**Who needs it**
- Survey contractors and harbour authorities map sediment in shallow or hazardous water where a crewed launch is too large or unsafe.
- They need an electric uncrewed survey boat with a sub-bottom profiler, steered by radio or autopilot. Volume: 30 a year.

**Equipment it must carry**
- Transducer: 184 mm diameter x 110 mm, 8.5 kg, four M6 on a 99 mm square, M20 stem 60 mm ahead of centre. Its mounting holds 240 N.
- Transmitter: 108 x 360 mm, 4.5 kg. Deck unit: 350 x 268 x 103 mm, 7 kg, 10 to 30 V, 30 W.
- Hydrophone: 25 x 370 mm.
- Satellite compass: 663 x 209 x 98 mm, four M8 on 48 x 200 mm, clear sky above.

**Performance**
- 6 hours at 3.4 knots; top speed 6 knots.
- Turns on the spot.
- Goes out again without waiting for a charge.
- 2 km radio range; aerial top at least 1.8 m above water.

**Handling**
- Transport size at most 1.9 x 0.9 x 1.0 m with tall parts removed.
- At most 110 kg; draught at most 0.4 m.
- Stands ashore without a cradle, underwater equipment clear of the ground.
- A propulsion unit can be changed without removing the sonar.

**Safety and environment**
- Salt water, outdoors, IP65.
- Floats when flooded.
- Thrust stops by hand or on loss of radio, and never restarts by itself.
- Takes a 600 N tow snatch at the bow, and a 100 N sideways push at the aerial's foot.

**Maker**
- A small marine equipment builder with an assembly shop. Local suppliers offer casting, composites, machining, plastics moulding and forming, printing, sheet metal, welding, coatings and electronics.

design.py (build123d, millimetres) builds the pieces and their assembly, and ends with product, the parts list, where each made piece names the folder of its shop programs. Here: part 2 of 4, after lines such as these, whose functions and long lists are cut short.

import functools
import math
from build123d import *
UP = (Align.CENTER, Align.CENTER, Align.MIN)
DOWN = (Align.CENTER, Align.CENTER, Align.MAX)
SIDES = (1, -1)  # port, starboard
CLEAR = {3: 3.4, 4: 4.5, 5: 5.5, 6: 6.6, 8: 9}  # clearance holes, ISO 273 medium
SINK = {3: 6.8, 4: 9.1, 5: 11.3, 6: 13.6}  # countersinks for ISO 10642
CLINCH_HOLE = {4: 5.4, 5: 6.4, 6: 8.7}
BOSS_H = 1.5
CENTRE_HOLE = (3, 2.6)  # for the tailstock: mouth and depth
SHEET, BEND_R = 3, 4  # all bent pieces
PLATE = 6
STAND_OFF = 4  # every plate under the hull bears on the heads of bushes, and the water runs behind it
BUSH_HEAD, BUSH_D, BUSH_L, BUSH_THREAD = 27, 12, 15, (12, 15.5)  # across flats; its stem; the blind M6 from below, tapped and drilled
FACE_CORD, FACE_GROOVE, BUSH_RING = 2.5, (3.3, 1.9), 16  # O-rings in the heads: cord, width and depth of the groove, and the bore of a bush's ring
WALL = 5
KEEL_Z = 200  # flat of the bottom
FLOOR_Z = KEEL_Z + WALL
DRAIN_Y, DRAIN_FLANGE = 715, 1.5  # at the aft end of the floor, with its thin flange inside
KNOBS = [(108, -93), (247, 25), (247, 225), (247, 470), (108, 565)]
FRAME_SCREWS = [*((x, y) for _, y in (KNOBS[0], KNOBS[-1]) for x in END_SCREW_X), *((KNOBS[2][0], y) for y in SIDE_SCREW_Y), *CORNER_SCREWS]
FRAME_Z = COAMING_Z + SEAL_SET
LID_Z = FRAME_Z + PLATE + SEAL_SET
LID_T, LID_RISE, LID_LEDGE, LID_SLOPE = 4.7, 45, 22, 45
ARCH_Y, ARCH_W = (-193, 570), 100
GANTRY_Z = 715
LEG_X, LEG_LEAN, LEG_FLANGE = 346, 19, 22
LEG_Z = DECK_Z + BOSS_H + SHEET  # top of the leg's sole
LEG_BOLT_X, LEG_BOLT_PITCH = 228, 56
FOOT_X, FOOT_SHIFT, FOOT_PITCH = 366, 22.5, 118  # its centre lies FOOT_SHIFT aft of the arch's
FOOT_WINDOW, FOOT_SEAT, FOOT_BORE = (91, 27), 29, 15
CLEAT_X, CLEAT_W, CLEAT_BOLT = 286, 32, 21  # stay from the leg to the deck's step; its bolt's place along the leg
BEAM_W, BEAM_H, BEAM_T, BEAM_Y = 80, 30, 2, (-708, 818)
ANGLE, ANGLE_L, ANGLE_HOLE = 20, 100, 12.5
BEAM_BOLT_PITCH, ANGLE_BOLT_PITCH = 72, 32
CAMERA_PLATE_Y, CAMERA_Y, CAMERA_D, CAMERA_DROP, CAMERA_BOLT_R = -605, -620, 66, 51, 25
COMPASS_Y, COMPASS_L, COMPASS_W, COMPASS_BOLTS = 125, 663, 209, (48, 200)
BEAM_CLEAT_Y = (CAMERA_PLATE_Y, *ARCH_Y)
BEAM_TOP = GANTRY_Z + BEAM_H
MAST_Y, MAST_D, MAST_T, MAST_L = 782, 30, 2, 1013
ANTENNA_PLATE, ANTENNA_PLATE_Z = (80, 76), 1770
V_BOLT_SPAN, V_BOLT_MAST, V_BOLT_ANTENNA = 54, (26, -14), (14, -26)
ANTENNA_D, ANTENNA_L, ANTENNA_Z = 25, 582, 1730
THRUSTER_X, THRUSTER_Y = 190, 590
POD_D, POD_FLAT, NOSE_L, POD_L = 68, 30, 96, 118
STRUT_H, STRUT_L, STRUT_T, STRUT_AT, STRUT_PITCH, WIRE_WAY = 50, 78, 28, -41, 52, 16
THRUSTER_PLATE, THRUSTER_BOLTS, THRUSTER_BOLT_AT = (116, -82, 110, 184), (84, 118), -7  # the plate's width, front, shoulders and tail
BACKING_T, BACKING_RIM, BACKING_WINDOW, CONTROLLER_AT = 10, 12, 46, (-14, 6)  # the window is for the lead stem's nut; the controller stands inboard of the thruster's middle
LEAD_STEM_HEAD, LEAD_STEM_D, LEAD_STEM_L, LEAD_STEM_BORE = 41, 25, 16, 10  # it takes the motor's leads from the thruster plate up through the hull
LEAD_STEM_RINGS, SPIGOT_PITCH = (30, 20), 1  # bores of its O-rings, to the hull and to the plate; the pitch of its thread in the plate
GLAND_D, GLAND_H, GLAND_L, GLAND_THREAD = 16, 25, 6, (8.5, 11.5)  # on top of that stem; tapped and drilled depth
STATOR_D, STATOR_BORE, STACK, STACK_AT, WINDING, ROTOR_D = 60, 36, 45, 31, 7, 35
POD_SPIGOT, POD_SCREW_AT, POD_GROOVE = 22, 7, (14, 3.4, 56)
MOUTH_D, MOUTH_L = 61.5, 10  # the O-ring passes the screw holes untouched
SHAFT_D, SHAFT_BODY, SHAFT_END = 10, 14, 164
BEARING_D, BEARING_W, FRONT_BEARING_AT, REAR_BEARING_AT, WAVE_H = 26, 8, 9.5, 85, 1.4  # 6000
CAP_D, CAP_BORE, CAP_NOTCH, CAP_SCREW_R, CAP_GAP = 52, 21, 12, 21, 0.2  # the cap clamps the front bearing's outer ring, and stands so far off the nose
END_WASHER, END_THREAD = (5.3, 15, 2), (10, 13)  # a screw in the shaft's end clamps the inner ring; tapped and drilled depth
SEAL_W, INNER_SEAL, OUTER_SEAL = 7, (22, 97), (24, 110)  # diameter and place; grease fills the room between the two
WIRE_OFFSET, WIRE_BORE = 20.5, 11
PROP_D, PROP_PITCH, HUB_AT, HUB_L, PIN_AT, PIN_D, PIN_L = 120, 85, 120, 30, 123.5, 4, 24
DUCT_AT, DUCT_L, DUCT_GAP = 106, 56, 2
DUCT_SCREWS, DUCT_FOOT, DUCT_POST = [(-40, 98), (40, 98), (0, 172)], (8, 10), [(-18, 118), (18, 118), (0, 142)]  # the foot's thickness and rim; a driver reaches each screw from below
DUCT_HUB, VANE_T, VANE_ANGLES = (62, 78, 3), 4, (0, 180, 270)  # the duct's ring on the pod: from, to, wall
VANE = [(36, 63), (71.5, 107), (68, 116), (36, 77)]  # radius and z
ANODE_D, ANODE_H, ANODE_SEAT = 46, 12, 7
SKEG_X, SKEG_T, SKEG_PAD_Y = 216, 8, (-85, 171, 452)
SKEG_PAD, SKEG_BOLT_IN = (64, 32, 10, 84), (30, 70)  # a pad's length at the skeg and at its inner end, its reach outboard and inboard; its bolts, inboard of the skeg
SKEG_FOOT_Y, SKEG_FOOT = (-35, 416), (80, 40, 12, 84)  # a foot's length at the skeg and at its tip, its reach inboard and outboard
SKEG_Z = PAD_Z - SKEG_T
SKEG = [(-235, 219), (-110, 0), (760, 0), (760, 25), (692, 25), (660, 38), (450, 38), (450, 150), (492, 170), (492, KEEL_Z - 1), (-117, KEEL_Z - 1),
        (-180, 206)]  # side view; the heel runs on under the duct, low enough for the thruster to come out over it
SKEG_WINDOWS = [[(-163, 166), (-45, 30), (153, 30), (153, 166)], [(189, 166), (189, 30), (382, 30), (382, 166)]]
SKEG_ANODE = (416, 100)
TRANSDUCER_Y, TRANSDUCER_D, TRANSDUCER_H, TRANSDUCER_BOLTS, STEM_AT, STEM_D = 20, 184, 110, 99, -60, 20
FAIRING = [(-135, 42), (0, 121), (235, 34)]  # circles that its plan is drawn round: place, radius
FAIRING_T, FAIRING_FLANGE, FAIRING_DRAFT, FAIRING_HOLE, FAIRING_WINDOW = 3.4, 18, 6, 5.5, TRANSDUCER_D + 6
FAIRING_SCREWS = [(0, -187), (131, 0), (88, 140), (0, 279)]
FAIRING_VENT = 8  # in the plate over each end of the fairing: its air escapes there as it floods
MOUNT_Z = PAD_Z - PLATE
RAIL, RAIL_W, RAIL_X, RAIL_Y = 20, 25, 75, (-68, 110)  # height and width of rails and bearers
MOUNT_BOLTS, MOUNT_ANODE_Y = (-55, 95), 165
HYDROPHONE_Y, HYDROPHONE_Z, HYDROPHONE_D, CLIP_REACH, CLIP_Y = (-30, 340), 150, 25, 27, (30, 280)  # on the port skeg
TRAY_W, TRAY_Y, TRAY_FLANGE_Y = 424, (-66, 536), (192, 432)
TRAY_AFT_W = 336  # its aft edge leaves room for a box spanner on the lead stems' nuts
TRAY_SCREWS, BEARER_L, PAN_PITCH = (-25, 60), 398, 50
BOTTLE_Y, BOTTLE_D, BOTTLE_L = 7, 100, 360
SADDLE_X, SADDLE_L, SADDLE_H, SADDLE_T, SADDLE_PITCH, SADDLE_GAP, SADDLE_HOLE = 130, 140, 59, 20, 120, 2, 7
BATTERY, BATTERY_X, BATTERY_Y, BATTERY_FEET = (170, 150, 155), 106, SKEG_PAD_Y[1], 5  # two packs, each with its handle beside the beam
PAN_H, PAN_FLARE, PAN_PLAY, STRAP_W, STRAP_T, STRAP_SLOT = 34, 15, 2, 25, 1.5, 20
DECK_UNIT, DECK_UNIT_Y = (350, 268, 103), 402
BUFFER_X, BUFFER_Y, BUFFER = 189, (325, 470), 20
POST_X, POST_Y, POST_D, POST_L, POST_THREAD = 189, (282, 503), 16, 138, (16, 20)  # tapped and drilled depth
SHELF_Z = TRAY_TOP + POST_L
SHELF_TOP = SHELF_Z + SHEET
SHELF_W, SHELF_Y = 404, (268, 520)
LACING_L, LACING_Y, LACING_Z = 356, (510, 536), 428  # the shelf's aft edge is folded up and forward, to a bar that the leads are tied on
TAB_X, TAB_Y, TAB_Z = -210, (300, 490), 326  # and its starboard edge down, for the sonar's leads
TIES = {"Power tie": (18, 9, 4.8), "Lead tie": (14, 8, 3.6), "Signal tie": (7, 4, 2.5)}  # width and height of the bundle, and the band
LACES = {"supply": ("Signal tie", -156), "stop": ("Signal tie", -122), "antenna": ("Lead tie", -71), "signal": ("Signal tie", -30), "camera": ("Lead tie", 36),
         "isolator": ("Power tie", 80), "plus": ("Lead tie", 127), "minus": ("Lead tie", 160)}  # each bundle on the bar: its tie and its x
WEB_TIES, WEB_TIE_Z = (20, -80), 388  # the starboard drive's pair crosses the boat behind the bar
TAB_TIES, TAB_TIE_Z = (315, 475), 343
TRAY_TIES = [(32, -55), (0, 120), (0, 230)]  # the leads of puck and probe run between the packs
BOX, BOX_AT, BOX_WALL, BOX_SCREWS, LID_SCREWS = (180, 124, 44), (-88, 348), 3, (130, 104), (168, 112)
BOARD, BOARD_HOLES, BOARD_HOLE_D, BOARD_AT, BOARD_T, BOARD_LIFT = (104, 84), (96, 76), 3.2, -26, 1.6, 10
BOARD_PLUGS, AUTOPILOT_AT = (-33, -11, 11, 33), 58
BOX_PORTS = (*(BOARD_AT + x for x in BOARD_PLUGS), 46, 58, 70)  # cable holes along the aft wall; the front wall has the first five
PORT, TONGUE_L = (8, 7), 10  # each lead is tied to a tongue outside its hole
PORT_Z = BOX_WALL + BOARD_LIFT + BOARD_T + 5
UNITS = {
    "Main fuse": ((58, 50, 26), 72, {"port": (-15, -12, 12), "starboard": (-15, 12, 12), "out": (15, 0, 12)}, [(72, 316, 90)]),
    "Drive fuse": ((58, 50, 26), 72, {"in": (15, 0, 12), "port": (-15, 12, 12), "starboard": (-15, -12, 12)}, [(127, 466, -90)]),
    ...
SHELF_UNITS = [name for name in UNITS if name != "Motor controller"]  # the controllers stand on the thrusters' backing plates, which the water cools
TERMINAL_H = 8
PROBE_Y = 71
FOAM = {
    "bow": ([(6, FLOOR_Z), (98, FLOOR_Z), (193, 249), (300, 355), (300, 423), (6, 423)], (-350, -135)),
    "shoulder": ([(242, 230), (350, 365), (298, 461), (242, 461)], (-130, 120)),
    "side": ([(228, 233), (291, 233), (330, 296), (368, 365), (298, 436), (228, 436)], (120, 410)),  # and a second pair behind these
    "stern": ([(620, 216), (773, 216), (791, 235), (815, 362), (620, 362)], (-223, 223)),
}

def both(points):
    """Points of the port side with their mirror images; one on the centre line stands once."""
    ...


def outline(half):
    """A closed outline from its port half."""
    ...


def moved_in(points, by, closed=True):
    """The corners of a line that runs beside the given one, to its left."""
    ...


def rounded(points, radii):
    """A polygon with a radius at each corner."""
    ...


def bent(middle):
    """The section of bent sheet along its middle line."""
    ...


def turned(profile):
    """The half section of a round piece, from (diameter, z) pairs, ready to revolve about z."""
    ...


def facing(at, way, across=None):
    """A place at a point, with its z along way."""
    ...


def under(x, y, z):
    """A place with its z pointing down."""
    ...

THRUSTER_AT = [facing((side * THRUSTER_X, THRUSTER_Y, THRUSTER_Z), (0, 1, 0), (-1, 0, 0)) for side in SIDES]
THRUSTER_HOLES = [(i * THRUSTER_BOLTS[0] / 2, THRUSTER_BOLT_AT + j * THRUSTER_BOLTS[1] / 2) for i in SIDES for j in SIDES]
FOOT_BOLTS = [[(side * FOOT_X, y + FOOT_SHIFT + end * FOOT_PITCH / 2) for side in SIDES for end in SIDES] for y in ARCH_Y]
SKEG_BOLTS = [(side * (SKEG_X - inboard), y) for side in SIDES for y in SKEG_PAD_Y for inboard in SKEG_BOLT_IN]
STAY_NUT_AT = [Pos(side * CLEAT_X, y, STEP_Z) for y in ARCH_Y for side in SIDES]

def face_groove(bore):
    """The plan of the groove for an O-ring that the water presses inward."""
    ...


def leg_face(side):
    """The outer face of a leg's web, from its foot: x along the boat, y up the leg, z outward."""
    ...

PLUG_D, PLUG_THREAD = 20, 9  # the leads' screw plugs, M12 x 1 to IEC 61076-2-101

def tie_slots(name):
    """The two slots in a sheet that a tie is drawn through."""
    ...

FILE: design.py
def make_drain_plug():
    with BuildPart() as plug:  # the plug screws in from below
        revolve(turned([(0, -WALL - 12), (16, -WALL - 12), (16, -WALL - 9), (20, -WALL - 9), (20, 0), (34, 0), (30, DRAIN_FLANGE), (14, DRAIN_FLANGE), (14, -WALL), (0, -WALL)]), Axis.Z)
        with Locations((0, 0, -WALL - 12)):
            Box(15, 4, 8, align=DOWN)
    return plug.part


STOP_TRAVEL, START_TRAVEL, START_DEPTH = 5, 3, 30


def make_stop_body():
    with BuildPart() as body:  # 22 mm panel button
        revolve(turned([(0, -WALL - 20), (22, -WALL - 20), (22, 0), (29.5, 0), (29.5, 11), (18.3, 11), (18.3, 10 - STOP_TRAVEL), (0, 10 - STOP_TRAVEL)]), Axis.Z)
        with Locations((0, 0, -WALL - 20)):
            Box(14, 14, 14, align=DOWN)  # contact block
    return body.part


def make_stop_head():
    with BuildPart() as head:
        with Locations((0, 0, 20)):
            Cylinder(20, 17, align=UP)
        fillet(head.edges().sort_by(Axis.Z)[-1], 9)
        with Locations((0, 0, 10)):
            Cylinder(9, 10, align=UP)
    return head.part


def make_start_body():
    with BuildPart() as body:  # 22 mm flush panel button
        revolve(turned([(0, -START_DEPTH), (18, -START_DEPTH), (18, -16), (22, -16), (22, 0), (25, 0), (25, 1.2), (23, 2.2), (17.3, 2.2), (17.3, -START_TRAVEL),
                        (0, -START_TRAVEL)]), Axis.Z)
    return body.part


def make_start_cap():
    with BuildPart() as cap:
        Cylinder(8.5, 2.5, align=UP)
        chamfer(cap.edges().sort_by(Axis.Z)[-1], 0.4)
    return cap.part


ISOLATOR_STUDS, ISOLATOR_DEPTH, KEY_LUG_Z, KEY_TURN = {"in": (-14, 0), "out": (14, 0)}, WALL + 36, -8, 90


def make_isolator():
    with BuildPart() as isolator:  # key switch for a 22 mm hole
        revolve(turned([(0, -ISOLATOR_DEPTH), (50, -ISOLATOR_DEPTH), (50, -WALL), (22, -WALL), (22, 14), (12.2, 14), (12.2, -10), (0, -10)]), Axis.Z)
        with Locations(*((x, y, -ISOLATOR_DEPTH) for x, y in ISOLATOR_STUDS.values())):
            Cylinder(6, TERMINAL_H, align=DOWN)
        with Locations((0, 0, KEY_LUG_Z - 0.2)):  # bayonet: the key comes out only when it is off
            Cylinder(8.2, 3.4, align=UP, mode=Mode.SUBTRACT)
            Box(3.4, 16.4, 30, align=UP, mode=Mode.SUBTRACT)
    return isolator.part


def make_isolator_key():
    with BuildPart() as key:
        with Locations((0, 0, -10)):
            Cylinder(6, 28, align=UP)
        with Locations((0, 0, KEY_LUG_Z)):
            Box(15.6, 3, 3, align=UP)
        with Locations((0, 0, 16)):
            Box(38, 6, 18, align=UP)
        fillet(key.edges().filter_by(Axis.Y).group_by(Axis.Z)[-1], 7)
    return key.part


def make_anode():
    with BuildPart() as anode:
        with BuildSketch(Plane.XZ):
            with BuildLine():
                Polyline((0, ANODE_H), (0, 0), (ANODE_D / 2, 0))
                TangentArc((0, ANODE_H), (ANODE_D / 2, 0), tangent=(1, 0))
            make_face()
        revolve(axis=Axis.Z)
        with Locations((0, 0, ANODE_H)):
            CounterBoreHole(CLEAR[6] / 2, 6, ANODE_H - ANODE_SEAT)
    return anode.part


# ---------------------------------------------------------------- standard parts, drawn simply
@functools.cache
def make_screw(standard, d, length):
    """ISO 4762 cap, ISO 7380 button or ISO 10642 countersunk screw."""
    button = {3: 5.7, 4: 7.6, 5: 9.5, 6: 10.5, 8: 14}[d]
    head = {4762: [(d, 0), (1.5 * d + 1, 0), (1.5 * d + 1, 0.9 * d), (1.3 * d + 1, d), (0, d)],
            7380: [(d, 0), (button, 0), (button, 0.08 * d), (0.9 * button, 0.22 * d), (0.7 * button, 0.42 * d), (0.44 * button, 0.55 * d), (0, 0.55 * d)],
            10642: [(d, -0.62 * d), (2.24 * d, 0), (0, 0)]}[standard]
    with BuildPart() as screw:
        revolve(turned([(0, -length), (0.8 * d, -length), (d, 0.1 * d - length), *head]), Axis.Z)
        with BuildSketch(Plane.XY.offset(head[-1][1])):
            RegularPolygon((0.8 if standard == 4762 else 0.62) * d / 2, 6, major_radius=False)
        extrude(amount=-0.4 * d, mode=Mode.SUBTRACT)
    return screw.part


@functools.cache
def make_nut(d, locking=True):
    """ISO 7040 lock nut, or a plain one."""
    across, high, top = {5: (8, 4.7, 6.2), 6: (10, 5.2, 7), 8: (13, 6.8, 9.2), 12: (18, 10.8, 14)}[d]
    with BuildPart() as nut:
        with BuildSketch():
            RegularPolygon(across / 2, 6, major_radius=False)
        extrude(amount=high)
        if locking:
            Cylinder(0.47 * across, top, align=UP)
        Hole(d / 2)
    return nut.part


@functools.cache
def make_ring(bore, outside, high):
    """A washer, spacer or bearing ring."""
    with BuildPart() as ring:
        Cylinder(outside / 2, high, align=UP)
        Hole(bore / 2)
    return ring.part


@functools.cache
def make_clinch_nut(d):
    outside, high = {4: (7.9, 2), 5: (8.7, 2), 6: (11, 4)}[d]
    with BuildPart() as nut:
        revolve(turned([(d, -0.9), (CLINCH_HOLE[d], -0.9), (CLINCH_HOLE[d], 0), (outside, 0), (outside, high), (d, high)]), Axis.Z)
    return nut.part


def make_o_ring(bore, cord):
    with BuildPart() as ring:
        Torus((bore + cord) / 2, cord / 2)
    return ring.part


# ---------------------------------------------------------------- thrusters
BORE_END = STACK_AT + STACK
POD_SCREW_ANGLES = (90, 210, 330)
POD_SCREW_AT_PLACES = [Rot(0, 0, a) * facing((POD_D / 2 - 0.4, 0, POD_SCREW_AT), (1, 0, 0)) for a in POD_SCREW_ANGLES]
STRUT_SCREWS = [STRUT_AT + end * STRUT_PITCH / 2 for end in SIDES]
STRUT_THREAD, POD_THREAD, WIRE_DROP = (17, 21), (13, 15.5), POD_FLAT + WIRE_OFFSET + 6  # tapped and drilled depths
NOSE_TIP, NOSE_ROUND, ANODE_THREAD = ANODE_D, 16, (12, 16)  # flat of the tip, which the anode caps; the length over which the nose rounds to it
BEARING_SEAT = BEARING_D + 0.02  # the front bearing is clamped and takes the thrust both ways; the rear one slides, and the wave spring only preloads the pair
HOUSING_BORE = [(MOUTH_D + 1, 0), (MOUTH_D, 0.5), (MOUTH_D, MOUTH_L + 0.5), (STATOR_D, MOUTH_L + 3), (STATOR_D, BORE_END), (STATOR_D - 4, BORE_END),
                (STATOR_D - 4, REAR_BEARING_AT - 0.5), (BEARING_D + 1, REAR_BEARING_AT - 0.5),
                (BEARING_SEAT, REAR_BEARING_AT), (BEARING_SEAT, REAR_BEARING_AT + BEARING_W + WAVE_H), (20, REAR_BEARING_AT + BEARING_W + WAVE_H)]
SEAL_BORE = [(20, INNER_SEAL[1]), INNER_SEAL, (INNER_SEAL[0], OUTER_SEAL[1] - 0.5), (INNER_SEAL[0] + 0.6, OUTER_SEAL[1]), OUTER_SEAL, (OUTER_SEAL[0], POD_L - 1),
             (OUTER_SEAL[0] + 0.8, POD_L)]
TAIL_D, TAIL_AT, TAIL_R = 36, 78, 58
NOSE_SPIGOT = [(POD_D, 0), (MOUTH_D - 0.1, 0), (MOUTH_D - 0.1, MOUTH_L), (STATOR_D - 0.06, MOUTH_L),
               (STATOR_D - 0.06, POD_GROOVE[0]), (POD_GROOVE[2], POD_GROOVE[0]), (POD_GROOVE[2], POD_GROOVE[0] + POD_GROOVE[1]),
               (STATOR_D - 0.06, POD_GROOVE[0] + POD_GROOVE[1]), (STATOR_D - 0.06, POD_SPIGOT - 1.5), (STATOR_D - 1.6, POD_SPIGOT)]
FRONT_SHOULDER = FRONT_BEARING_AT + BEARING_W
CAP_SEAT, CAP_THREAD = FRONT_SHOULDER - CAP_GAP, (8, 10)
CAP_SCREWS = [tuple(at.position)[:2] for at in PolarLocations(CAP_SCREW_R, 4, 45)]
NOSE_BORE = [(CAP_D + 2, POD_SPIGOT), (CAP_D + 1, POD_SPIGOT - 0.5), (CAP_D + 1, CAP_SEAT), (BEARING_D + 1, CAP_SEAT), (BEARING_SEAT, CAP_SEAT - 0.5),
             (BEARING_SEAT, FRONT_BEARING_AT), (20, FRONT_BEARING_AT), (20, FRONT_BEARING_AT - 6)]
SHAFT_START, THREAD_AT = FRONT_BEARING_AT + 0.3, HUB_AT + HUB_L - 1  # the shaft ends short of the ring's face, so that the end screw clamps the ring
END_CENTRE = (6, 5.2)  # the centre hole at the mouth of the end screw's thread: mouth and depth
PIN_HOLE = PIN_D + 0.1  # the pin slides in by hand, and the closed ends of the hub's slot keep it
CHROME = 0.02  # hard chrome under the seals' lips
JOURNAL, SEAL_LAND = SHAFT_D + 0.005, SHAFT_D - 0.02 - 2 * CHROME  # ground: k5, and a land that the bearing passes freely when it is plated
JOURNAL_END = REAR_BEARING_AT + BEARING_W + 1
SHAFT_FRONT = [(SHAFT_D - 1, SHAFT_START), (JOURNAL, SHAFT_START + 0.5), (JOURNAL, FRONT_SHOULDER), (SHAFT_BODY - 1, FRONT_SHOULDER), (SHAFT_BODY - 0.04, FRONT_SHOULDER + 0.5),
               (SHAFT_BODY - 0.04, BORE_END), (18, BORE_END)]
SHAFT_REAR = [(18, REAR_BEARING_AT - 0.5), (SHAFT_BODY, REAR_BEARING_AT - 0.5), (SHAFT_BODY, REAR_BEARING_AT), (JOURNAL, REAR_BEARING_AT), (JOURNAL, JOURNAL_END), (SEAL_LAND, JOURNAL_END),
              (SEAL_LAND, THREAD_AT - 2), (8.4, THREAD_AT), (6.2, THREAD_AT), (6.2, THREAD_AT + 2.5), (8, THREAD_AT + 2.5), (8, SHAFT_END - 0.9), (6.2, SHAFT_END)]


def make_pod_housing():
    with BuildPart() as housing:
        with BuildSketch(Plane.XZ):
            with BuildLine():
                Polyline(*((d / 2, z) for d, z in [(POD_D, TAIL_AT), (POD_D, 0), *HOUSING_BORE, *SEAL_BORE, (TAIL_D, POD_L)]))
                RadiusArc((TAIL_D / 2, POD_L), (POD_D / 2, TAIL_AT), TAIL_R)
            make_face()
        revolve(axis=Axis.Z)
        with Locations(*POD_SCREW_AT_PLACES):
            CounterSinkHole(CLEAR[4] / 2, SINK[4] / 2, 6, 90)
            Cone(SINK[4] / 2, SINK[4] / 2 + 1, 1, align=UP, mode=Mode.SUBTRACT)
    return housing.part


NOSE_R = (NOSE_ROUND**2 + ((POD_D - NOSE_TIP) / 2) ** 2) / (POD_D - NOSE_TIP)
NOSE_FRONT = under(0, 0, -NOSE_L)
NOSE_TOP = Plane((0, POD_FLAT, 0), x_dir=(1, 0, 0), z_dir=(0, 1, 0))


def make_pod_nose():
    with BuildPart() as nose:
        with BuildSketch(Plane.XZ):
            with BuildLine():
                Polyline(*((d / 2, z) for d, z in [(POD_D, NOSE_ROUND - NOSE_L), *NOSE_SPIGOT, *NOSE_BORE, (0, NOSE_BORE[-1][1]), (0, -NOSE_L), (NOSE_TIP, -NOSE_L)]))
                RadiusArc((NOSE_TIP / 2, -NOSE_L), (POD_D / 2, NOSE_ROUND - NOSE_L), -NOSE_R)
            make_face()
        revolve(axis=Axis.Z)
        with Locations((0, POD_FLAT, MOUTH_L)):  # flat for the strut
            Box(POD_D, POD_D, NOSE_L + MOUTH_L, align=(Align.CENTER, Align.MIN, Align.MAX), mode=Mode.SUBTRACT)
        with Locations(NOSE_TOP):
            with Locations(*((0, -z) for z in STRUT_SCREWS)):
                Hole(3, STRUT_THREAD[0])
                Hole(2.5, STRUT_THREAD[1])
            with Locations((0, -STRUT_AT)):
                Hole(WIRE_WAY / 2, WIRE_DROP)
        with Locations((0, -WIRE_OFFSET, POD_SPIGOT)):
            Hole(WIRE_BORE / 2, POD_SPIGOT - STRUT_AT)
        with Locations(*POD_SCREW_AT_PLACES):
            Hole(2, POD_THREAD[0])
            Hole(1.65, POD_THREAD[1])
        with Locations(NOSE_FRONT):
            Hole(3, ANODE_THREAD[0])
            Hole(2.5, ANODE_THREAD[1])
        with Locations(*((x, y, CAP_SEAT) for x, y in CAP_SCREWS)):
            Hole(1.5, CAP_THREAD[0])
            Hole(1.25, CAP_THREAD[1])
    return nose.part


def make_bearing_cap():
    """The motor's leads pass one of its four notches, whichever way it is put on."""
    with BuildPart() as cap:
        with BuildSketch():
            Circle(CAP_D / 2)
            Circle(CAP_BORE / 2, mode=Mode.SUBTRACT)
            with PolarLocations(WIRE_OFFSET + CAP_NOTCH / 2, 4):
                SlotCenterToCenter(CAP_NOTCH, CAP_NOTCH, mode=Mode.SUBTRACT)
        extrude(amount=SHEET)
        with Locations(*CAP_SCREWS):
            Hole(CLEAR[3] / 2)
    return cap.part


def make_propeller_shaft():
    with BuildPart() as shaft:
        revolve(turned([(0, SHAFT_START + END_CENTRE[1]), (END_CENTRE[0], SHAFT_START), *SHAFT_FRONT, *SHAFT_REAR,
                        (CENTRE_HOLE[0], SHAFT_END), (0, SHAFT_END - CENTRE_HOLE[1])]), Axis.Z)
        with Locations(under(0, 0, SHAFT_START)):
            Hole(2.5, END_THREAD[0])
            Hole(2.1, END_THREAD[1])
        with Locations(facing((0, 0, PIN_AT), (1, 0, 0))):
            Hole(PIN_HOLE / 2)
    return shaft.part


def make_motor_stator():
    with BuildPart() as stator:
        Cylinder(STATOR_D / 2 - 0.025, STACK, align=UP)
        Hole(STATOR_BORE / 2)
        with PolarLocations(STATOR_BORE / 2, 12):
            Box(3, 1.5, STACK, align=UP, mode=Mode.SUBTRACT)  # slot mouths
    return stator.part


def make_motor_winding():
    with BuildPart() as winding:  # the turns that stand out of each end of the stack
        revolve(turned([(39.2, 0), (54, 0), (54, WINDING - 2), (51, WINDING), (39.2, WINDING)]), Axis.Z)
    return winding.part


def make_motor_rotor():
    with BuildPart() as rotor:
        Cylinder(ROTOR_D / 2, STACK, align=UP)
        Hole(SHAFT_BODY / 2)
        with PolarLocations(ROTOR_D / 2, 10):
            Box(5, 0.6, STACK, align=UP, mode=Mode.SUBTRACT)  # between the magnets
    return rotor.part


def make_shaft_seal(d):
    with BuildPart() as seal:  # DIN 3760 for a 10 mm shaft, its lip toward the water
        revolve(turned([(d - 0.8, 0), (d, 0.7), (d, 6.3), (d - 0.8, SEAL_W), (d - 3.4, SEAL_W), (d - 3.4, 2), (14.2, 2),
                        (15, 6.2), (13.2, 6.6), (SHAFT_D - 0.4, 5), (12.9, 2), (13.1, 0)]), Axis.Z)
    return seal.part


def make_drive_pin():
    with BuildPart() as pin:
        Cylinder(PIN_D / 2, PIN_L, align=UP)
        chamfer(pin.edges().filter_by(GeomType.CIRCLE), 0.4)
    return pin.part


def make_wave_washer():
    """Three waves of 0.3 strip, drawn a tenth into ring and shoulder."""
    thick, steps = 0.3, 24
    swing = (WAVE_H - thick) / 2 + 0.1
    rims = [Edge.make_spline([Vector(r, 0, (WAVE_H - thick) / 2 + swing * math.cos(6 * math.pi * k / steps)).rotate(Axis.Z, 360 * k / steps) for k in range(steps)], periodic=True)
            for r in (10.7, 12.8)]
    with BuildPart() as washer:
        add(Solid.extrude(Face.make_surface_from_curves(*rims), (0, 0, thick)))
    return washer.part


def make_propeller(hand):
    """Three blades of even pitch with square tips, to run in a duct; hand is 1 for right, -1 for left."""
    sections = [(12, 26, 7), (28, 28, 5.2), (45, 26, 3.2), (62, 20, 1.8)]  # radius, chord, thickness
    edge = 0.5  # radius of leading and trailing edge
    with BuildPart() as blade:
        for radius, chord, thick in sections:
            angle = hand * math.degrees(math.atan(PROP_PITCH / (2 * math.pi * radius)))
            with BuildSketch(Plane((radius, 0, HUB_L / 2), x_dir=Vector(0, 1, 0).rotate(Axis.X, angle), z_dir=(1, 0, 0))):
                with BuildLine():
                    for side in SIDES:
                        ThreePointArc((-chord / 2, side * edge), (0, side * thick / 2), (chord / 2, side * edge))
                        ThreePointArc((side * chord / 2, edge), (side * (chord / 2 + 0.9 * edge), 0), (side * chord / 2, -edge))
                make_face()
        loft()
        Cylinder(PROP_D / 2, 4 * HUB_L, mode=Mode.INTERSECT)
    with BuildPart() as propeller:
        revolve(turned([(0, 0), (TAIL_D, 0), (32, 20), (22, HUB_L), (0, HUB_L)]), Axis.Z)
        with PolarLocations(0, 3):
            add(blade.part)
        Hole(SHAFT_D / 2 + 0.15)
        with BuildSketch(Plane.YZ):  # slot for the drive pin
            SlotCenterPoint((0, 0), (0, PIN_AT - HUB_AT - 0.2), PIN_D + 0.4)
        extrude(amount=PIN_L / 2 + 1, both=True, mode=Mode.SUBTRACT)
    return propeller.part


def make_port_propeller():
    return make_propeller(-1)


def make_starboard_propeller():
    return make_propeller(1)


PLATE_Y = POD_FLAT + STRUT_H  # underside of the thruster plate, above the shaft


def make_duct():
    r = PROP_D / 2 + DUCT_GAP
    with BuildPart() as duct:
        with BuildSketch(Plane.XZ):
            add(rounded([(r + 5.5, DUCT_AT), (r + 11, DUCT_AT), (r + 3.5, DUCT_AT + DUCT_L), (r + 1, DUCT_AT + DUCT_L), (r, DUCT_AT + 40), (r, DUCT_AT + 16)],
                        (2.6, 2.6, 1, 1, 60, 30)))
        revolve(axis=Axis.Z)
        thick, rim = DUCT_FOOT
        for corners, grow, depth in ((DUCT_SCREWS, rim, thick), (DUCT_POST, 8, PLATE_Y - r - 2.5)):  # the foot, and the post that joins it to the ring
            with BuildSketch(Plane.XZ.offset(-PLATE_Y)):
                add(rounded(moved_in(corners, -grow), [grow] * 3))
            extrude(amount=depth)
        start, end, wall = DUCT_HUB  # it sits on the pod, and keeps the duct centred on the propeller
        bore = POD_D + 0.6
        revolve(turned([(bore + 1.6, start), (bore + 2 * wall, start), (bore + 2 * wall, end), (bore, end), (bore, start + 0.8)]), Axis.Z)
        for angle in VANE_ANGLES:
            with BuildSketch(Plane.XZ.rotated((0, 0, angle))):
                Polygon(*VANE, align=None)
            extrude(amount=VANE_T / 2, both=True)
        with Locations(*(facing((x, PLATE_Y, z), (0, 1, 0)) for x, z in DUCT_SCREWS)):
            Hole(3, thick)
    return duct.part


STRUT_SEAT, WAY_RING, SCREW_RING = 1.6, (18, 2), (7, 2)  # O-rings at both ends of the strut keep the leads' way and the screws dry


def strut_plan():
    """Two flanks of large radius between round ends."""
    with BuildSketch() as plan:
        with BuildLine():
            for side in SIDES:
                ThreePointArc((0, -STRUT_L / 2 - 8), (side * STRUT_T / 2, 0), (0, STRUT_L / 2 + 8))
        make_face()
        fillet(plan.vertices(), 7)
    return plan.sketch


def make_strut():
    with BuildPart() as strut:
        extrude(strut_plan(), amount=STRUT_H, dir=(0, 0, 1))
        with Locations(Plane.XY.offset(STRUT_H), Plane.YX.rotated((0, 0, 90))):
            CounterBoreHole(WIRE_WAY / 2, WAY_RING[0] / 2 + WAY_RING[1], STRUT_SEAT)
            with GridLocations(0, STRUT_PITCH, 1, 2):
                CounterBoreHole(CLEAR[6] / 2, SCREW_RING[0] / 2 + SCREW_RING[1], STRUT_SEAT)
    return strut.part


PHASE_D, PHASES = 3.5, [(2, -1.2), (0, 2.3), (-2, -1.2)]  # the motor's leads, across and ahead of the way's axis


STEM_FOOT = -STAND_OFF - PLATE
LEAD_STEM_TOP = [(LEAD_STEM_D - 2, LEAD_STEM_L), (LEAD_STEM_D, LEAD_STEM_L - 1), (LEAD_STEM_D, 0)]
LEAD_STEM_SPIGOT = [(GLAND_D - 1.4, STEM_FOOT), (GLAND_D, STEM_FOOT + 0.7), (GLAND_D, -STAND_OFF - 1.5), (GLAND_D - 1.4, -STAND_OFF - 1.5), (GLAND_D - 1.4, -STAND_OFF)]


def make_lead_stem():
    """It is screwed tight on the thruster plate, with thread lock; inside the hull its own nut draws the wall down on its head."""
    with BuildPart() as stem:
        with BuildSketch():
            RegularPolygon(LEAD_STEM_HEAD / 2, 6, major_radius=False)
        extrude(amount=-STAND_OFF)
        revolve(turned([(0, LEAD_STEM_L), *LEAD_STEM_TOP, *LEAD_STEM_SPIGOT[::-1], (0, STEM_FOOT)]), Axis.Z)
        for bore, face in zip(LEAD_STEM_RINGS, (Pos(0, 0, 0), under(0, 0, -STAND_OFF))):
            extrude(face * face_groove(bore), amount=-FACE_GROOVE[1], mode=Mode.SUBTRACT)
        with Locations((0, 0, LEAD_STEM_L)):
            Hole(LEAD_STEM_BORE / 2)
            Hole(GLAND_D / 2, GLAND_THREAD[0])
            Hole(GLAND_D / 2 - 0.75, GLAND_THREAD[1])
    return stem.part


def make_motor_gland():
    """Slackened, it lets the leads slide, so that the housing draws off the nose."""
    with BuildPart() as gland:
        with BuildSketch():
            RegularPolygon(9.5, 6, major_radius=False)
        extrude(amount=4)
        revolve(turned([(0, -GLAND_L), (GLAND_D, -GLAND_L), (GLAND_D, 7), (21, 7), (21, GLAND_H - 5), (15, GLAND_H), (0, GLAND_H)]), Axis.Z)
        with Locations(*((across, -ahead) for across, ahead in PHASES)):
            Hole(PHASE_D / 2)
    return gland.part


def make_thruster_plate():
    width, front, shoulder, tail = THRUSTER_PLATE
    with BuildPart() as plate:
        extrude(rounded(outline([(width / 2, front), (width / 2, shoulder), (12, tail)]), [16, 16, 12, 12, 16, 16]), amount=-PLATE, dir=(0, 0, 1))
        with Locations(*THRUSTER_HOLES):
            Hole(CLEAR[6] / 2)
        with Locations((0, STRUT_AT)):
            Hole(GLAND_D / 2)
        with Locations(*((0, y) for y in STRUT_SCREWS)):  # their heads are bedded in sealant
            CounterSinkHole(CLEAR[6] / 2, SINK[6] / 2, counter_sink_angle=90)
        with Locations(*DUCT_SCREWS):
            Hole(2.5)
    return plate.part


CONTROLLER_HOLES = [(CONTROLLER_AT[0] + end * UNITS["Motor controller"][1] / 2, CONTROLLER_AT[1]) for end in SIDES]


def make_backing_plate():
    """It backs the hull at the bushes, and is the motor controller's cold plate: the heat goes down the four bushes into the wet thruster plate.
    Drawn for port; to starboard it is turned over."""
    (_, width, _), pitch, _, _ = UNITS["Motor controller"]
    length = THRUSTER_BOLTS[1] + 2 * BACKING_RIM
    with BuildPart() as plate:
        with BuildSketch():
            with Locations((0, THRUSTER_BOLT_AT)):
                RectangleRounded(THRUSTER_BOLTS[0] + 2 * BACKING_RIM, length, BACKING_RIM)
            with Locations(CONTROLLER_AT):
                RectangleRounded(pitch + 2 * BACKING_RIM, width, BACKING_RIM)
            with Locations((0, THRUSTER_BOLT_AT + length / 2)):
                RectangleRounded(THRUSTER_BOLTS[0] - 2 * BACKING_RIM - 4, 64, BACKING_RIM, mode=Mode.SUBTRACT)
        extrude(amount=BACKING_T)
        for places, d in ((THRUSTER_HOLES, BUSH_D), (CONTROLLER_HOLES, 4), ([(0, STRUT_AT)], BACKING_WINDOW)):
            with Locations(*places):
                Hole(d / 2)
    return plate.part


# ---------------------------------------------------------------- skegs
SKEG_CORNERS = (2, 40, 10, 6, 20, 20, 25, 15, 6, 0, 0, 100)
SKEG_THREADS = [*((y, HYDROPHONE_Z + CLIP_REACH) for y in CLIP_Y), SKEG_ANODE]


def make_skeg():
    """Drawn lying: x aft, y up."""
    with BuildPart() as skeg:
        with BuildSketch():
            add(rounded(SKEG, SKEG_CORNERS))
            for window in SKEG_WINDOWS:
                add(rounded(window, [15] * 4), mode=Mode.SUBTRACT)
            with Locations(*((y, SKEG_Z) for y in SKEG_PAD_Y)):  # notches for the pads
                Rectangle(SKEG_PAD[0] + 1, KEEL_Z - SKEG_Z, align=(Align.CENTER, Align.MIN), mode=Mode.SUBTRACT)
            with Locations(*((y, 0) for y in SKEG_FOOT_Y)):  # and for the feet
                Rectangle(SKEG_FOOT[0] + 1, 2 * SKEG_T, mode=Mode.SUBTRACT)
        extrude(amount=SKEG_T / 2, both=True)
        with Locations(*SKEG_THREADS):
            Hole(3)
    return skeg.part


def make_skeg_foot():
    """The skeg stands at x = 0; the foot lies level with its heel and reaches outboard, so that a push at the aerial does not tip the boat ashore."""
    length, end, inboard, outboard = SKEG_FOOT
    half = [(outboard, end / 2), (inboard, length / 2), (-inboard, length / 2)]
    with BuildPart() as foot:
        extrude(rounded([*half, *((x, -y) for x, y in reversed(half))], [10, 10, 4, 4, 10, 10]), amount=SKEG_T, dir=(0, 0, 1))
    return foot.part


def make_skeg_pad():
    """The skeg stands at x = 0, out at the turn of the bilge; the pad reaches inboard to the flat of the bottom."""
    length, end, outboard, inboard = SKEG_PAD
    half = [(outboard, length / 2), (-outboard - 6, length / 2), (-inboard, end / 2)]
    with BuildPart() as pad:
        extrude(rounded([*half, *((x, -y) for x, y in reversed(half))], [4, 10, 10, 10, 10, 4]), amount=SKEG_T, dir=(0, 0, 1))
        with Locations(*((-x, 0) for x in SKEG_BOLT_IN)):
            Hole(CLEAR[6] / 2)
    return pad.part


# ---------------------------------------------------------------- profiler under the hull
def fairing_plan(grow):
    """The outline drawn round the fairing's three circles."""
    with BuildSketch() as plan:
        for y, radius in FAIRING:
            with Locations((0, y)):
                Circle(radius + grow)
        for (y0, r0), (y1, r1) in zip(FAIRING, FAIRING[1:]):
            sine = (r0 - r1) / (y1 - y0)
            touch = [((r + grow) * math.sqrt(1 - sine**2), y + (r + grow) * sine) for y, r in ((y0, r0), (y1, r1))]
            Polygon(*outline(touch), align=None)
    return plan.sketch


def fairing_body(inset):
    draft = math.radians(FAIRING_DRAFT)
    with BuildPart() as body:
        with BuildSketch(Plane.XY.offset(-1)):
            add(fairing_plan((1 + FAIRING_T) * math.tan(draft) - inset / math.cos(draft)))
        extrude(amount=1 + TRANSDUCER_H - inset, taper=FAIRING_DRAFT, dir=(0, 0, 1))
        fillet(body.faces().sort_by(Axis.Z)[-1].edges(), 12 - inset)
    return body.part


def make_transducer_fairing():
    """Drawn as it is formed, crown up."""
    with BuildPart() as fairing:
        extrude(fairing_plan(FAIRING_FLANGE), amount=FAIRING_T, dir=(0, 0, 1))
        add(fairing_body(0))
        split(bisect_by=Plane.XY)
        add(fairing_body(FAIRING_T), mode=Mode.SUBTRACT)
        with Locations((0, 0, TRANSDUCER_H)):
            Hole(FAIRING_WINDOW / 2, FAIRING_T + 1)
        with Locations(*both(FAIRING_SCREWS)):
            Hole(FAIRING_HOLE / 2, FAIRING_T + 1)
    return fairing.part


MOUNT_HOLES = [(side * RAIL_X, y - TRANSDUCER_Y) for side in SIDES for y in MOUNT_BOLTS]
TRANSDUCER_HOLES = [(i * TRANSDUCER_BOLTS / 2, j * TRANSDUCER_BOLTS / 2) for i in SIDES for j in SIDES]


def make_transducer_plate():
    with BuildPart() as plate:
        extrude(fairing_plan(FAIRING_FLANGE), amount=PLATE, dir=(0, 0, 1))
        with Locations(*((x, y, PLATE) for x, y in TRANSDUCER_HOLES)):
            CounterSinkHole(CLEAR[6] / 2, SINK[6] / 2, counter_sink_angle=90)
        with Locations(*MOUNT_HOLES):
            Hole(CLEAR[6] / 2)
        with Locations((0, STEM_AT)):
            Hole(STEM_D / 2 + 1)
        with Locations(*both(FAIRING_SCREWS)):
            Hole(2)
        with Locations((0, MOUNT_ANODE_Y)):
            Hole(3)
        with Locations(*((0, y) for y, _ in (FAIRING[0], FAIRING[-1]))):
            Hole(FAIRING_VENT / 2)
    return plate.part


STEM_H = FLOOR_Z + 12 - MOUNT_Z
STEM_GROOVE = (23.4, 29, 1.5)  # for an O-ring 24 x 2

def make_transducer():
    with BuildPart() as transducer:
        Cylinder(TRANSDUCER_D / 2, TRANSDUCER_H, align=DOWN)
        fillet(transducer.edges().sort_by(Axis.Z)[0], 4)
        with Locations(*TRANSDUCER_HOLES):
            Hole(3, 14)
        with BuildSketch():
            with Locations((0, STEM_AT)):
                Circle(STEM_GROOVE[1] / 2)
                Circle(STEM_GROOVE[0] / 2, mode=Mode.SUBTRACT)
        extrude(amount=-STEM_GROOVE[2], mode=Mode.SUBTRACT)
        with Locations((0, STEM_AT)):
            Cylinder(STEM_D / 2, STEM_H, align=UP)
    return transducer.part


def make_hydrophone():
    with BuildPart() as hydrophone:
        Cylinder(HYDROPHONE_D / 2, HYDROPHONE_Y[1] - HYDROPHONE_Y[0], align=UP)
        fillet(hydrophone.edges().filter_by(GeomType.CIRCLE), 8)
    return hydrophone.part


CLIP_T = 2.5


def make_hydrophone_clip():
    """P-clip; the origin is its screw hole, on the skeg's side of the tab."""
    reach, radius = CLIP_REACH, HYDROPHONE_D / 2 + CLIP_T
    with BuildPart() as clip:
        with BuildSketch(Plane.XZ):
            with Locations((-reach, -radius)):
                Circle(radius)
            with Locations((-reach, 0)):
                Rectangle(reach + 8, CLIP_T, align=(Align.MIN, Align.MAX))
            with Locations((-reach, -radius)):
                Circle(HYDROPHONE_D / 2, mode=Mode.SUBTRACT)
        extrude(amount=8, both=True)
        Hole(CLEAR[6] / 2)
    return clip.part


# ---------------------------------------------------------------- inside
PAN_X = [side * BATTERY_X + end * PAN_PITCH / 2 for side in SIDES for end in SIDES]
RAIL_THREADS = {6: [(0, y) for y in TRAY_SCREWS], BUSH_D: [(0, y) for y in MOUNT_BOLTS]}
BEARER_THREADS = {6: [(x, 0) for x in PAN_X], BUSH_D: [(x, 0) for x, y in SKEG_BOLTS if y == BATTERY_Y]}


def make_floor_rail():
    with BuildPart() as rail:
        with BuildSketch(Plane.XZ.offset(-RAIL_Y[1])):
            Rectangle(RAIL_W, RAIL, align=(Align.CENTER, Align.MIN))
        extrude(amount=RAIL_Y[1] - RAIL_Y[0])
        for d, places in RAIL_THREADS.items():
            with Locations(*places):
                Hole(d / 2)
    return rail.part


def make_floor_bearer():
    """It ties the two skegs together across the floor, and the two aft ones carry the tray; the bilge passes round its ends."""
    with BuildPart() as bearer:
        Box(BEARER_L, RAIL_W, RAIL, align=UP)
        for d, places in BEARER_THREADS.items():
            with Locations(*places):
                Hole(d / 2)
    return bearer.part


SADDLE_BOLTS = [(side * SADDLE_X, BOTTLE_Y + end * SADDLE_PITCH / 2) for side in SIDES for end in SIDES]
BUFFERS = [(side * BUFFER_X, y) for side in SIDES for y in BUFFER_Y]
POSTS = [(side * POST_X, y) for side in SIDES for y in POST_Y]
TRAY_HOLES = [*((side * RAIL_X, y) for side in SIDES for y in TRAY_SCREWS), *((x, SKEG_PAD_Y[2]) for x in PAN_X)]
PAN_HOLES = [(x, BATTERY_Y) for x in PAN_X]


def make_equipment_tray():
    side, flat = TRAY_W / 2 - SHEET / 2, TRAY_W / 2 - SHEET - BEND_R - 1
    with BuildPart() as tray:
        with BuildSketch(Plane.XZ.offset(-TRAY_FLANGE_Y[1])):  # its flanges stand on the floor
            add(bent([(-side, -RAIL), (-side, SHEET / 2), (side, SHEET / 2), (side, -RAIL)]))
        extrude(amount=TRAY_FLANGE_Y[1] - TRAY_FLANGE_Y[0])
        with BuildSketch():  # the corners are cut to pass the hatch
            add(rounded(outline([(178, TRAY_Y[0]), (flat, 28), (flat, 508), (TRAY_AFT_W / 2, TRAY_Y[1])]), [8] * 8))
        extrude(amount=SHEET)
        with BuildSketch():
            with Locations(*both([(80, 348)])):
                RectangleRounded(130, 150, 20)
            with Locations(*both([(BATTERY_X, BATTERY_Y + end * 40) for end in SIDES])):
                RectangleRounded(130, 44, 15)
            with Locations(*TRAY_TIES):
                add(tie_slots("Signal tie"))
        extrude(amount=SHEET, mode=Mode.SUBTRACT)
        for places, d in ((TRAY_HOLES + PAN_HOLES, 7), (POSTS, CLEAR[6]), (SADDLE_BOLTS + BUFFERS, CLINCH_HOLE[6]),
                          ([(0, TRANSDUCER_Y + STEM_AT)], 30), ([(0, PROBE_Y)], 12.5)):
            with Locations(*places):
                Hole(d / 2)
    return tray.part


PAN_IN = (BATTERY[0] / 2 + PAN_PLAY, BATTERY[1] / 2 + PAN_PLAY)
FLARE = math.radians(PAN_FLARE)  # the walls lean out, and lead the pack in


def on_pan_wall(half, up, out=0):
    """A point of the pan's section: so far up along a wall's middle line, and so far outside it."""
    return (half + up * math.sin(FLARE) + out * math.cos(FLARE), SHEET / 2 + up * math.cos(FLARE) - out * math.sin(FLARE))


def make_battery_pan():
    with BuildPart() as pan:
        for plane, half, reach in ((Plane.XZ, PAN_IN[0], PAN_IN[1]), (Plane.YZ, PAN_IN[1], PAN_IN[0])):
            with BuildSketch(plane):
                add(bent([(side * x, z) for side, up in ((-1, PAN_H), (-1, 0), (1, 0), (1, PAN_H)) for x, z in [on_pan_wall(half, up)]]))
            extrude(amount=reach - BEND_R - 3, both=True)
        y, z = on_pan_wall(PAN_IN[1], STRAP_SLOT)
        for end in SIDES:
            with BuildSketch(Plane((0, end * y, z), x_dir=(1, 0, 0), z_dir=(0, end * math.cos(FLARE), -math.sin(FLARE)))):
                SlotOverall(STRAP_W + 6, 4)
            extrude(amount=SHEET, both=True, mode=Mode.SUBTRACT)
        with GridLocations(PAN_PITCH, 0, 2, 1):
            Hole(3.5)
    return pan.part


BATTERY_H = BATTERY_FEET + BATTERY[2]
BATTERY_PLUS, BATTERY_MINUS = (-45, 55), (45, 55)


def make_battery():
    with BuildPart() as battery:
        with Locations((0, 0, BATTERY_FEET)):
            Box(*BATTERY, align=UP)
        fillet(battery.edges().filter_by(Axis.Z), 10)
        with GridLocations(BATTERY[0] - 50, BATTERY[1] - 50, 2, 2):
            Cylinder(15, BATTERY_FEET, align=UP)
        with Locations(Plane.XY.offset(BATTERY_H)):
            with Locations(BATTERY_PLUS, BATTERY_MINUS):
                Cylinder(9, TERMINAL_H, align=UP)
            Box(110, 80, 30, align=DOWN, mode=Mode.SUBTRACT)  # sunk handle
            Box(110, 20, 8, align=DOWN)
    return battery.part


def make_battery_strap():
    """Over the pack, out through a slot of the pan at each end, and back up."""
    face, out, slot = BATTERY[1] / 2 + STRAP_T / 2, (SHEET + STRAP_T) / 2, STRAP_SLOT + 2 - STRAP_T / 2
    inward = (face - on_pan_wall(PAN_IN[1], slot)[0]) / math.cos(FLARE)
    half = [*(on_pan_wall(PAN_IN[1], *at) for at in ((PAN_H, out), (slot, out), (slot, inward))), (face, SHEET + BATTERY_H + STRAP_T / 2)]
    with BuildPart() as strap:
        with BuildSketch(Plane.YZ):
            Polygon(*moved_in(outline(half), -STRAP_T / 2, False), *moved_in(outline(half), STRAP_T / 2, False)[::-1], align=None)
        extrude(amount=STRAP_W / 2, both=True)
    return strap.part


def make_strap_buckle():
    with BuildPart() as buckle:
        Box(STRAP_W + 8, 40, 9, align=UP)
        fillet(buckle.edges().filter_by(Axis.Z), 4)
    return buckle.part


def make_saddle():
    """Half of a clamp, drawn lying: the bore's centre is the origin."""
    with BuildPart() as saddle:
        with BuildSketch():
            with Locations((0, -SADDLE_GAP / 2)):
                RectangleRounded(SADDLE_L, SADDLE_H, 3, align=(Align.CENTER, Align.MAX))
            Circle(BOTTLE_D / 2, mode=Mode.SUBTRACT)
        extrude(amount=SADDLE_T / 2, both=True)
        with Locations(*(facing((end * SADDLE_PITCH / 2, 0, 0), (0, 1, 0)) for end in SIDES)):
            Hole(SADDLE_HOLE / 2)
    return saddle.part


PLUG_L = 18
BOTTLE_PLUGS = {"transducer": (-24, -8, -1), "deck unit": (22, -12, 1), "hydrophone": (14, 22, 1)}  # y and z on its starboard end, and the way that the lead leaves along y
BOTTLE_SOCKET_AT = {name: facing((-BOTTLE_L / 2 - PLUG_L, y, z), (-1, 0, 0), (0, way, 0)) for name, (y, z, way) in BOTTLE_PLUGS.items()}


def make_sonar_bottle():
    cap = BOTTLE_L / 2 - SADDLE_X - SADDLE_T / 2 - 0.2  # the end caps stand against the saddles
    with BuildPart() as bottle:
        Cylinder(BOTTLE_D / 2, BOTTLE_L, rotation=(0, 90, 0))
        with Locations(*both([(BOTTLE_L / 2 - cap / 2, 0)])):
            Cylinder(BOTTLE_D / 2 + 4, cap, rotation=(0, 90, 0))
        chamfer([edge for face in bottle.faces().sort_by(Axis.X)[::len(bottle.faces()) - 1] for edge in face.edges()], 3)
        with Locations(*BOTTLE_SOCKET_AT.values()):
            Cylinder(PLUG_D / 2, PLUG_L, align=DOWN)
            Hole(6, PLUG_THREAD)
    return bottle.part


DECK_UNIT_PLUGS = {"sonar": (-110, 29), "compass": (-50, 70), "network": (50, 70), "supply": (-100, 70)}  # x, z on its aft face
DECK_UNIT_SOCKET_AT = {name: facing((x, DECK_UNIT[1] / 2 + PLUG_L, z), (0, 1, 0), (-1, 0, 0) if name == "sonar" else (0, 0, 1)) for name, (x, z) in DECK_UNIT_PLUGS.items()}


def make_deck_unit():
    with BuildPart() as unit:
        Box(*DECK_UNIT, align=UP)
        fillet(unit.edges().filter_by(Axis.Y).group_by(Axis.Z)[-1], 6)
        with Locations(*((x, y - DECK_UNIT_Y) for x, y in BUFFERS)):  # feet
            Box(2 * (BUFFER_X - DECK_UNIT[0] / 2), 30, SHEET, align=UP)
            Hole(CLEAR[6] / 2)
        with Locations(*DECK_UNIT_SOCKET_AT.values()):
            Cylinder(PLUG_D / 2, PLUG_L, align=DOWN)
            Hole(6, PLUG_THREAD)
        with Locations((0, 0, DECK_UNIT[2])):
            with GridLocations(24, 0, 12, 1):
                Box(12, DECK_UNIT[1] - 30, 4, align=DOWN, mode=Mode.SUBTRACT)  # cooling ribs
    return unit.part


def make_rubber_buffer():
    with BuildPart() as buffer:
        revolve(turned([(0, -12), (6, -12), (6, 0), (BUFFER, 0), (BUFFER, BUFFER), (6, BUFFER), (6, BUFFER - 9), (0, BUFFER - 9)]), Axis.Z)
    return buffer.part


def make_shelf_post():
    with BuildPart() as post:
        with BuildSketch():
            RegularPolygon(POST_D / 2, 6, major_radius=False)
        extrude(amount=POST_L)
        with Locations(Plane.XY.offset(POST_L), Plane.YX):
            Hole(3, POST_THREAD[0])
            Hole(2.5, POST_THREAD[1])
    return post.part


def unit_places(name):
    z = SHELF_TOP if name in SHELF_UNITS else FLOOR_Z + BACKING_T
    return [Location((x, y, z), (0, 0, turn)) for x, y, turn in UNITS[name][3]]


def unit_screws(*names):
    return [at * Pos(end * UNITS[name][1] / 2, 0, SHEET) for name in names for at in unit_places(name) for end in SIDES]


BOX_PLACE = Pos(*BOX_AT, SHELF_TOP)
BOX_HOLES = [(i * BOX_SCREWS[0] / 2, j * BOX_SCREWS[1] / 2) for i in SIDES for j in SIDES]
SHELF_SCREW_AT = [*unit_screws(*SHELF_UNITS), *(BOX_PLACE * Pos(x, y, BOX_WALL) for x, y in BOX_HOLES)]
UNIT_SCREW_AT = [*SHELF_SCREW_AT, *unit_screws("Motor controller")]
SHELF_HOLES = [(at.position.X, at.position.Y) for at in SHELF_SCREW_AT]
SHELF_TIES = [  # each tie's kind, and its place on the face where the leads lie
    *((name, Pos(x, sum(LACING_Y) / 2 - 4, LACING_Z)) for name, x in LACES.values()),
    *(("Lead tie", facing((x, LACING_Y[1], WEB_TIE_Z), (0, 1, 0), (0, 0, 1))) for x in WEB_TIES),
    *(("Lead tie", facing((TAB_X, y, TAB_TIE_Z), (-1, 0, 0), (0, 0, 1))) for y in TAB_TIES)]


def make_shelf():
    middle, web, lip, tab = SHEET / 2, LACING_Y[1] - SHEET / 2, LACING_Z - SHELF_Z - SHEET / 2, TAB_X + SHEET / 2
    with BuildPart() as shelf:
        with BuildSketch():
            with Locations((0, sum(SHELF_Y) / 2)):
                RectangleRounded(SHELF_W, SHELF_Y[1] - SHELF_Y[0], 12)
            with Locations(BOX_AT):
                RectangleRounded(BOX_SCREWS[0], BOX_SCREWS[1] - 24, 12, mode=Mode.SUBTRACT)
        extrude(amount=SHEET)
        with BuildSketch(Plane.YZ):  # lacing bar
            add(bent([(LACING_Y[0], middle), (web, middle), (web, lip), (LACING_Y[0], lip)]))
        extrude(amount=LACING_L / 2, both=True)
        with BuildSketch(Plane.XZ.offset(-TAB_Y[1])):
            add(bent([(tab, TAB_Z - SHELF_Z), (tab, middle), (-POST_X, middle)]))
        extrude(amount=TAB_Y[1] - TAB_Y[0])
        for name, at in SHELF_TIES:
            extrude(Pos(0, 0, -SHELF_Z) * at * tie_slots(name), amount=-SHEET, mode=Mode.SUBTRACT)
        with Locations(*POSTS):
            Hole(3.5)
        with Locations(*SHELF_HOLES):
            Hole(CLINCH_HOLE[4] / 2)
    return shelf.part


def make_unit(name):
    """A bought unit on its foot, with its terminals on top."""
    (length, width, high), pitch, terminals, _ = UNITS[name]
    with BuildPart() as unit:
        with BuildSketch():
            RectangleRounded(pitch + 12, 18, 5)
        extrude(amount=SHEET)
        with BuildSketch():
            RectangleRounded(length, width, 24 if name == "Contactor" else 4)
        extrude(amount=high)
        with GridLocations(pitch, 0, 2, 1):
            Hole(2.5)
        for x, y, d in terminals.values():
            with Locations((x, y, high)):
                Cylinder(d / 2, TERMINAL_H, align=UP)
    return unit.part


BOARD_POSTS = [(BOARD_AT + i * BOARD_HOLES[0] / 2, j * BOARD_HOLES[1] / 2) for i in SIDES for j in SIDES]
LID_HOLES = [(i * LID_SCREWS[0] / 2, j * LID_SCREWS[1] / 2) for i in SIDES for j in SIDES]
AUTOPILOT, AUTOPILOT_SCREWS = (44, 78, 22), [(AUTOPILOT_AT, end * 46) for end in SIDES]
TAPPING_D, PILOT_D = 2.9, 2.3
TONGUE_AT = [Location((x, wall * BOX[1] / 2, PORT_Z - 2), (0, 0, 90 - 90 * wall)) for wall, count in ((-1, 5), (1, 7)) for x in BOX_PORTS[:count]]  # the sill of each hole, y outward


def make_control_box():
    with BuildPart() as box:
        with BuildSketch():
            RectangleRounded(*BOX[:2], 6)
        extrude(amount=BOX[2])
        offset(amount=-BOX_WALL, openings=box.faces().sort_by(Axis.Z)[-1])
        for places, radius, high in ((LID_HOLES, 5, BOX[2]), (BOARD_POSTS, 4, BOX_WALL + BOARD_LIFT), (AUTOPILOT_SCREWS, 4, BOX_WALL + BOARD_LIFT)):
            with Locations(*places):
                Cylinder(radius, high, align=UP)
                with Locations((0, 0, high)):
                    Hole(PILOT_D / 2, 10)
        with Locations(*BOX_HOLES):
            Hole(2.5, BOX_WALL + 1)
        with Locations(*TONGUE_AT):
            Box(PORT[0], 2 * BOX_WALL, PORT[1], align=UP, mode=Mode.SUBTRACT)
            Box(TIES["Signal tie"][0], TONGUE_L, SHEET, align=(Align.CENTER, Align.MIN, Align.MAX))
            with Locations((0, TONGUE_L)):  # its head keeps the tie on
                Box(PORT[0] + 2, 2, SHEET, align=(Align.CENTER, Align.MIN, Align.MAX))
    return box.part


def make_control_box_lid():
    with BuildPart() as lid:
        with BuildSketch():
            RectangleRounded(*BOX[:2], 6)
        extrude(amount=SHEET)
        with Locations(*LID_HOLES):
            Hole(1.8)
    return lid.part


def make_supervisor_board():
    with BuildPart() as board:
        with BuildSketch():
            Rectangle(*BOARD)
        extrude(amount=BOARD_T)
        with GridLocations(*BOARD_HOLES, 2, 2):
            Hole(BOARD_HOLE_D / 2)
    return board.part


def make_autopilot():
    with BuildPart() as autopilot:
        with BuildSketch():
            RectangleRounded(*AUTOPILOT[:2], 4)
        extrude(amount=AUTOPILOT[2])
        with BuildSketch():
            SlotCenterToCenter(2 * AUTOPILOT_SCREWS[0][1], 10, rotation=90)
        extrude(amount=2)
        with Locations(*((0, y) for _, y in AUTOPILOT_SCREWS)):
            Hole(1.7)
    return autopilot.part


def make_tapping_screw():
    with BuildPart() as screw:  # 2.9 x 9.5
        revolve(turned([(0, -9.5), (TAPPING_D, -7.5), (TAPPING_D, 0), (5.6, 0), (5.6, 1.4), (3.6, 2.4), (0, 2.4)]), Axis.Z)
    return screw.part


def make_leak_probe():
    with BuildPart() as probe:
        revolve(turned([(0, -RAIL - SHEET + 2), (12, -RAIL - SHEET + 2), (12, 0), (18, 0), (18, 5), (8, 5), (8, 10), (0, 10)]), Axis.Z)
    return probe.part


def foam_block(name):
    section, (start, end) = FOAM[name]
    with BuildPart() as foam:
        with BuildSketch(Plane.XZ):
            Polygon(*section, align=None)
        extrude(amount=(end - start) / 2, both=True)
    return foam.part


def make_bow_foam():
    return foam_block("bow")


def make_shoulder_foam():
    return foam_block("shoulder")


def make_side_foam():
    return foam_block("side")


def make_stern_foam():
    return foam_block("stern")


# ---------------------------------------------------------------- where the copies stand
def on_thrusters(*places):
    return [thruster * at for thruster in THRUSTER_AT for at in places]


def on_pads(z, *points):
    """Places under or over both thruster pads, from points of a pad."""
    return [Pos(side * THRUSTER_X + x, THRUSTER_Y + y, z) for side in SIDES for x, y in points]


def flipped(places, drop=0):
    return [at * under(0, 0, -drop) for at in places]


def raised(places, by):
    return [at * Pos(0, 0, by) for at in places]


AFT, AHEAD, TO_PORT, TO_STARBOARD, UPWARD, DOWNWARD = (0, 1, 0), (0, -1, 0), (1, 0, 0), (-1, 0, 0), (0, 0, 1), (0, 0, -1)
LEG_AT = {side: [Pos(side * LEG_X, y, LEG_Z) for y in ARCH_Y] for side in SIDES}
LEG_CLEAT_AT = [at * Rot(0, 0, 90 - 90 * side) for side in SIDES for at in LEG_AT[side]]
CLEAT_SCREW_AT = [at * Location(leg_face(1)) * Pos(0, CLEAT_BOLT) for at in LEG_CLEAT_AT]
FOOT_AT = [Pos(side * FOOT_X, y + FOOT_SHIFT, LEG_Z) for y in ARCH_Y for side in SIDES]
FOOT_BOLT_AT = [[Pos(x, y, LEG_Z + FOOT_SEAT) for x, y in bolts] for bolts in FOOT_BOLTS]
LEG_BOLT_AT = [Pos(side * LEG_BOLT_X, y + end * LEG_BOLT_PITCH / 2, GANTRY_Z) for y in ARCH_Y for side in SIDES for end in SIDES]
BEAM_CLEAT_AT = [Location((side * BEAM_W / 2, y, GANTRY_Z), (0, 0, 90 - 90 * side)) for y in BEAM_CLEAT_Y for side in SIDES]
ANGLE_SCREW_AT = [at * Pos(ANGLE_HOLE, end * ANGLE_BOLT_PITCH / 2, SHEET) for at in BEAM_CLEAT_AT for end in SIDES]
BEAM_BOLT_AT = [facing((BEAM_W / 2 + SHEET, y + end * BEAM_BOLT_PITCH / 2, GANTRY_Z + ANGLE_HOLE), TO_PORT, AFT) for y in BEAM_CLEAT_Y for end in SIDES]
BEAM_PLUG_AT = [facing((0, y, GANTRY_Z + BEAM_H / 2), way, TO_PORT) for y, way in zip(BEAM_Y, (AHEAD, AFT))]
CAMERA_AT = Pos(0, CAMERA_Y, GANTRY_Z - SHEET)
CAMERA_SCREW_AT = [Pos(0, CAMERA_Y, GANTRY_Z) * at for at in PolarLocations(CAMERA_BOLT_R, 3, 90)]
COMPASS_AT = Pos(0, COMPASS_Y, BEAM_TOP)
COMPASS_WASHER_AT = [under(i * COMPASS_BOLTS[0] / 2, COMPASS_Y + j * COMPASS_BOLTS[1] / 2, GANTRY_Z) for i in SIDES for j in SIDES]
ANTENNA_PLATE_AT = facing((0, MAST_Y + MAST_D / 2 + SHEET, ANTENNA_PLATE_Z), AHEAD, TO_PORT)
ANTENNA_Y = MAST_Y + MAST_D + SHEET
ANTENNA_AT = Pos(0, ANTENNA_Y, ANTENNA_Z)
V_BOLT_AT = [facing((0, y, ANTENNA_PLATE_Z + z), way, TO_PORT) for y, way, heights in ((ANTENNA_Y, AFT, V_BOLT_ANTENNA), (MAST_Y, AHEAD, V_BOLT_MAST)) for z in heights]
V_NUT_AT = [at * under(side * V_BOLT_SPAN / 2, 0, -MAST_D / 2 - SHEET) for at in V_BOLT_AT for side in SIDES]
KNOB_WASHER_AT = [Pos(x, y, LID_Z + LID_T) for x, y in both(KNOBS)]
FRAME_SCREW_AT = [Pos(x, y, FRAME_Z + PLATE) for x, y in both(FRAME_SCREWS)]
DECK_SCREW_AT = raised(STAY_NUT_AT, BOSS_H + SHEET)
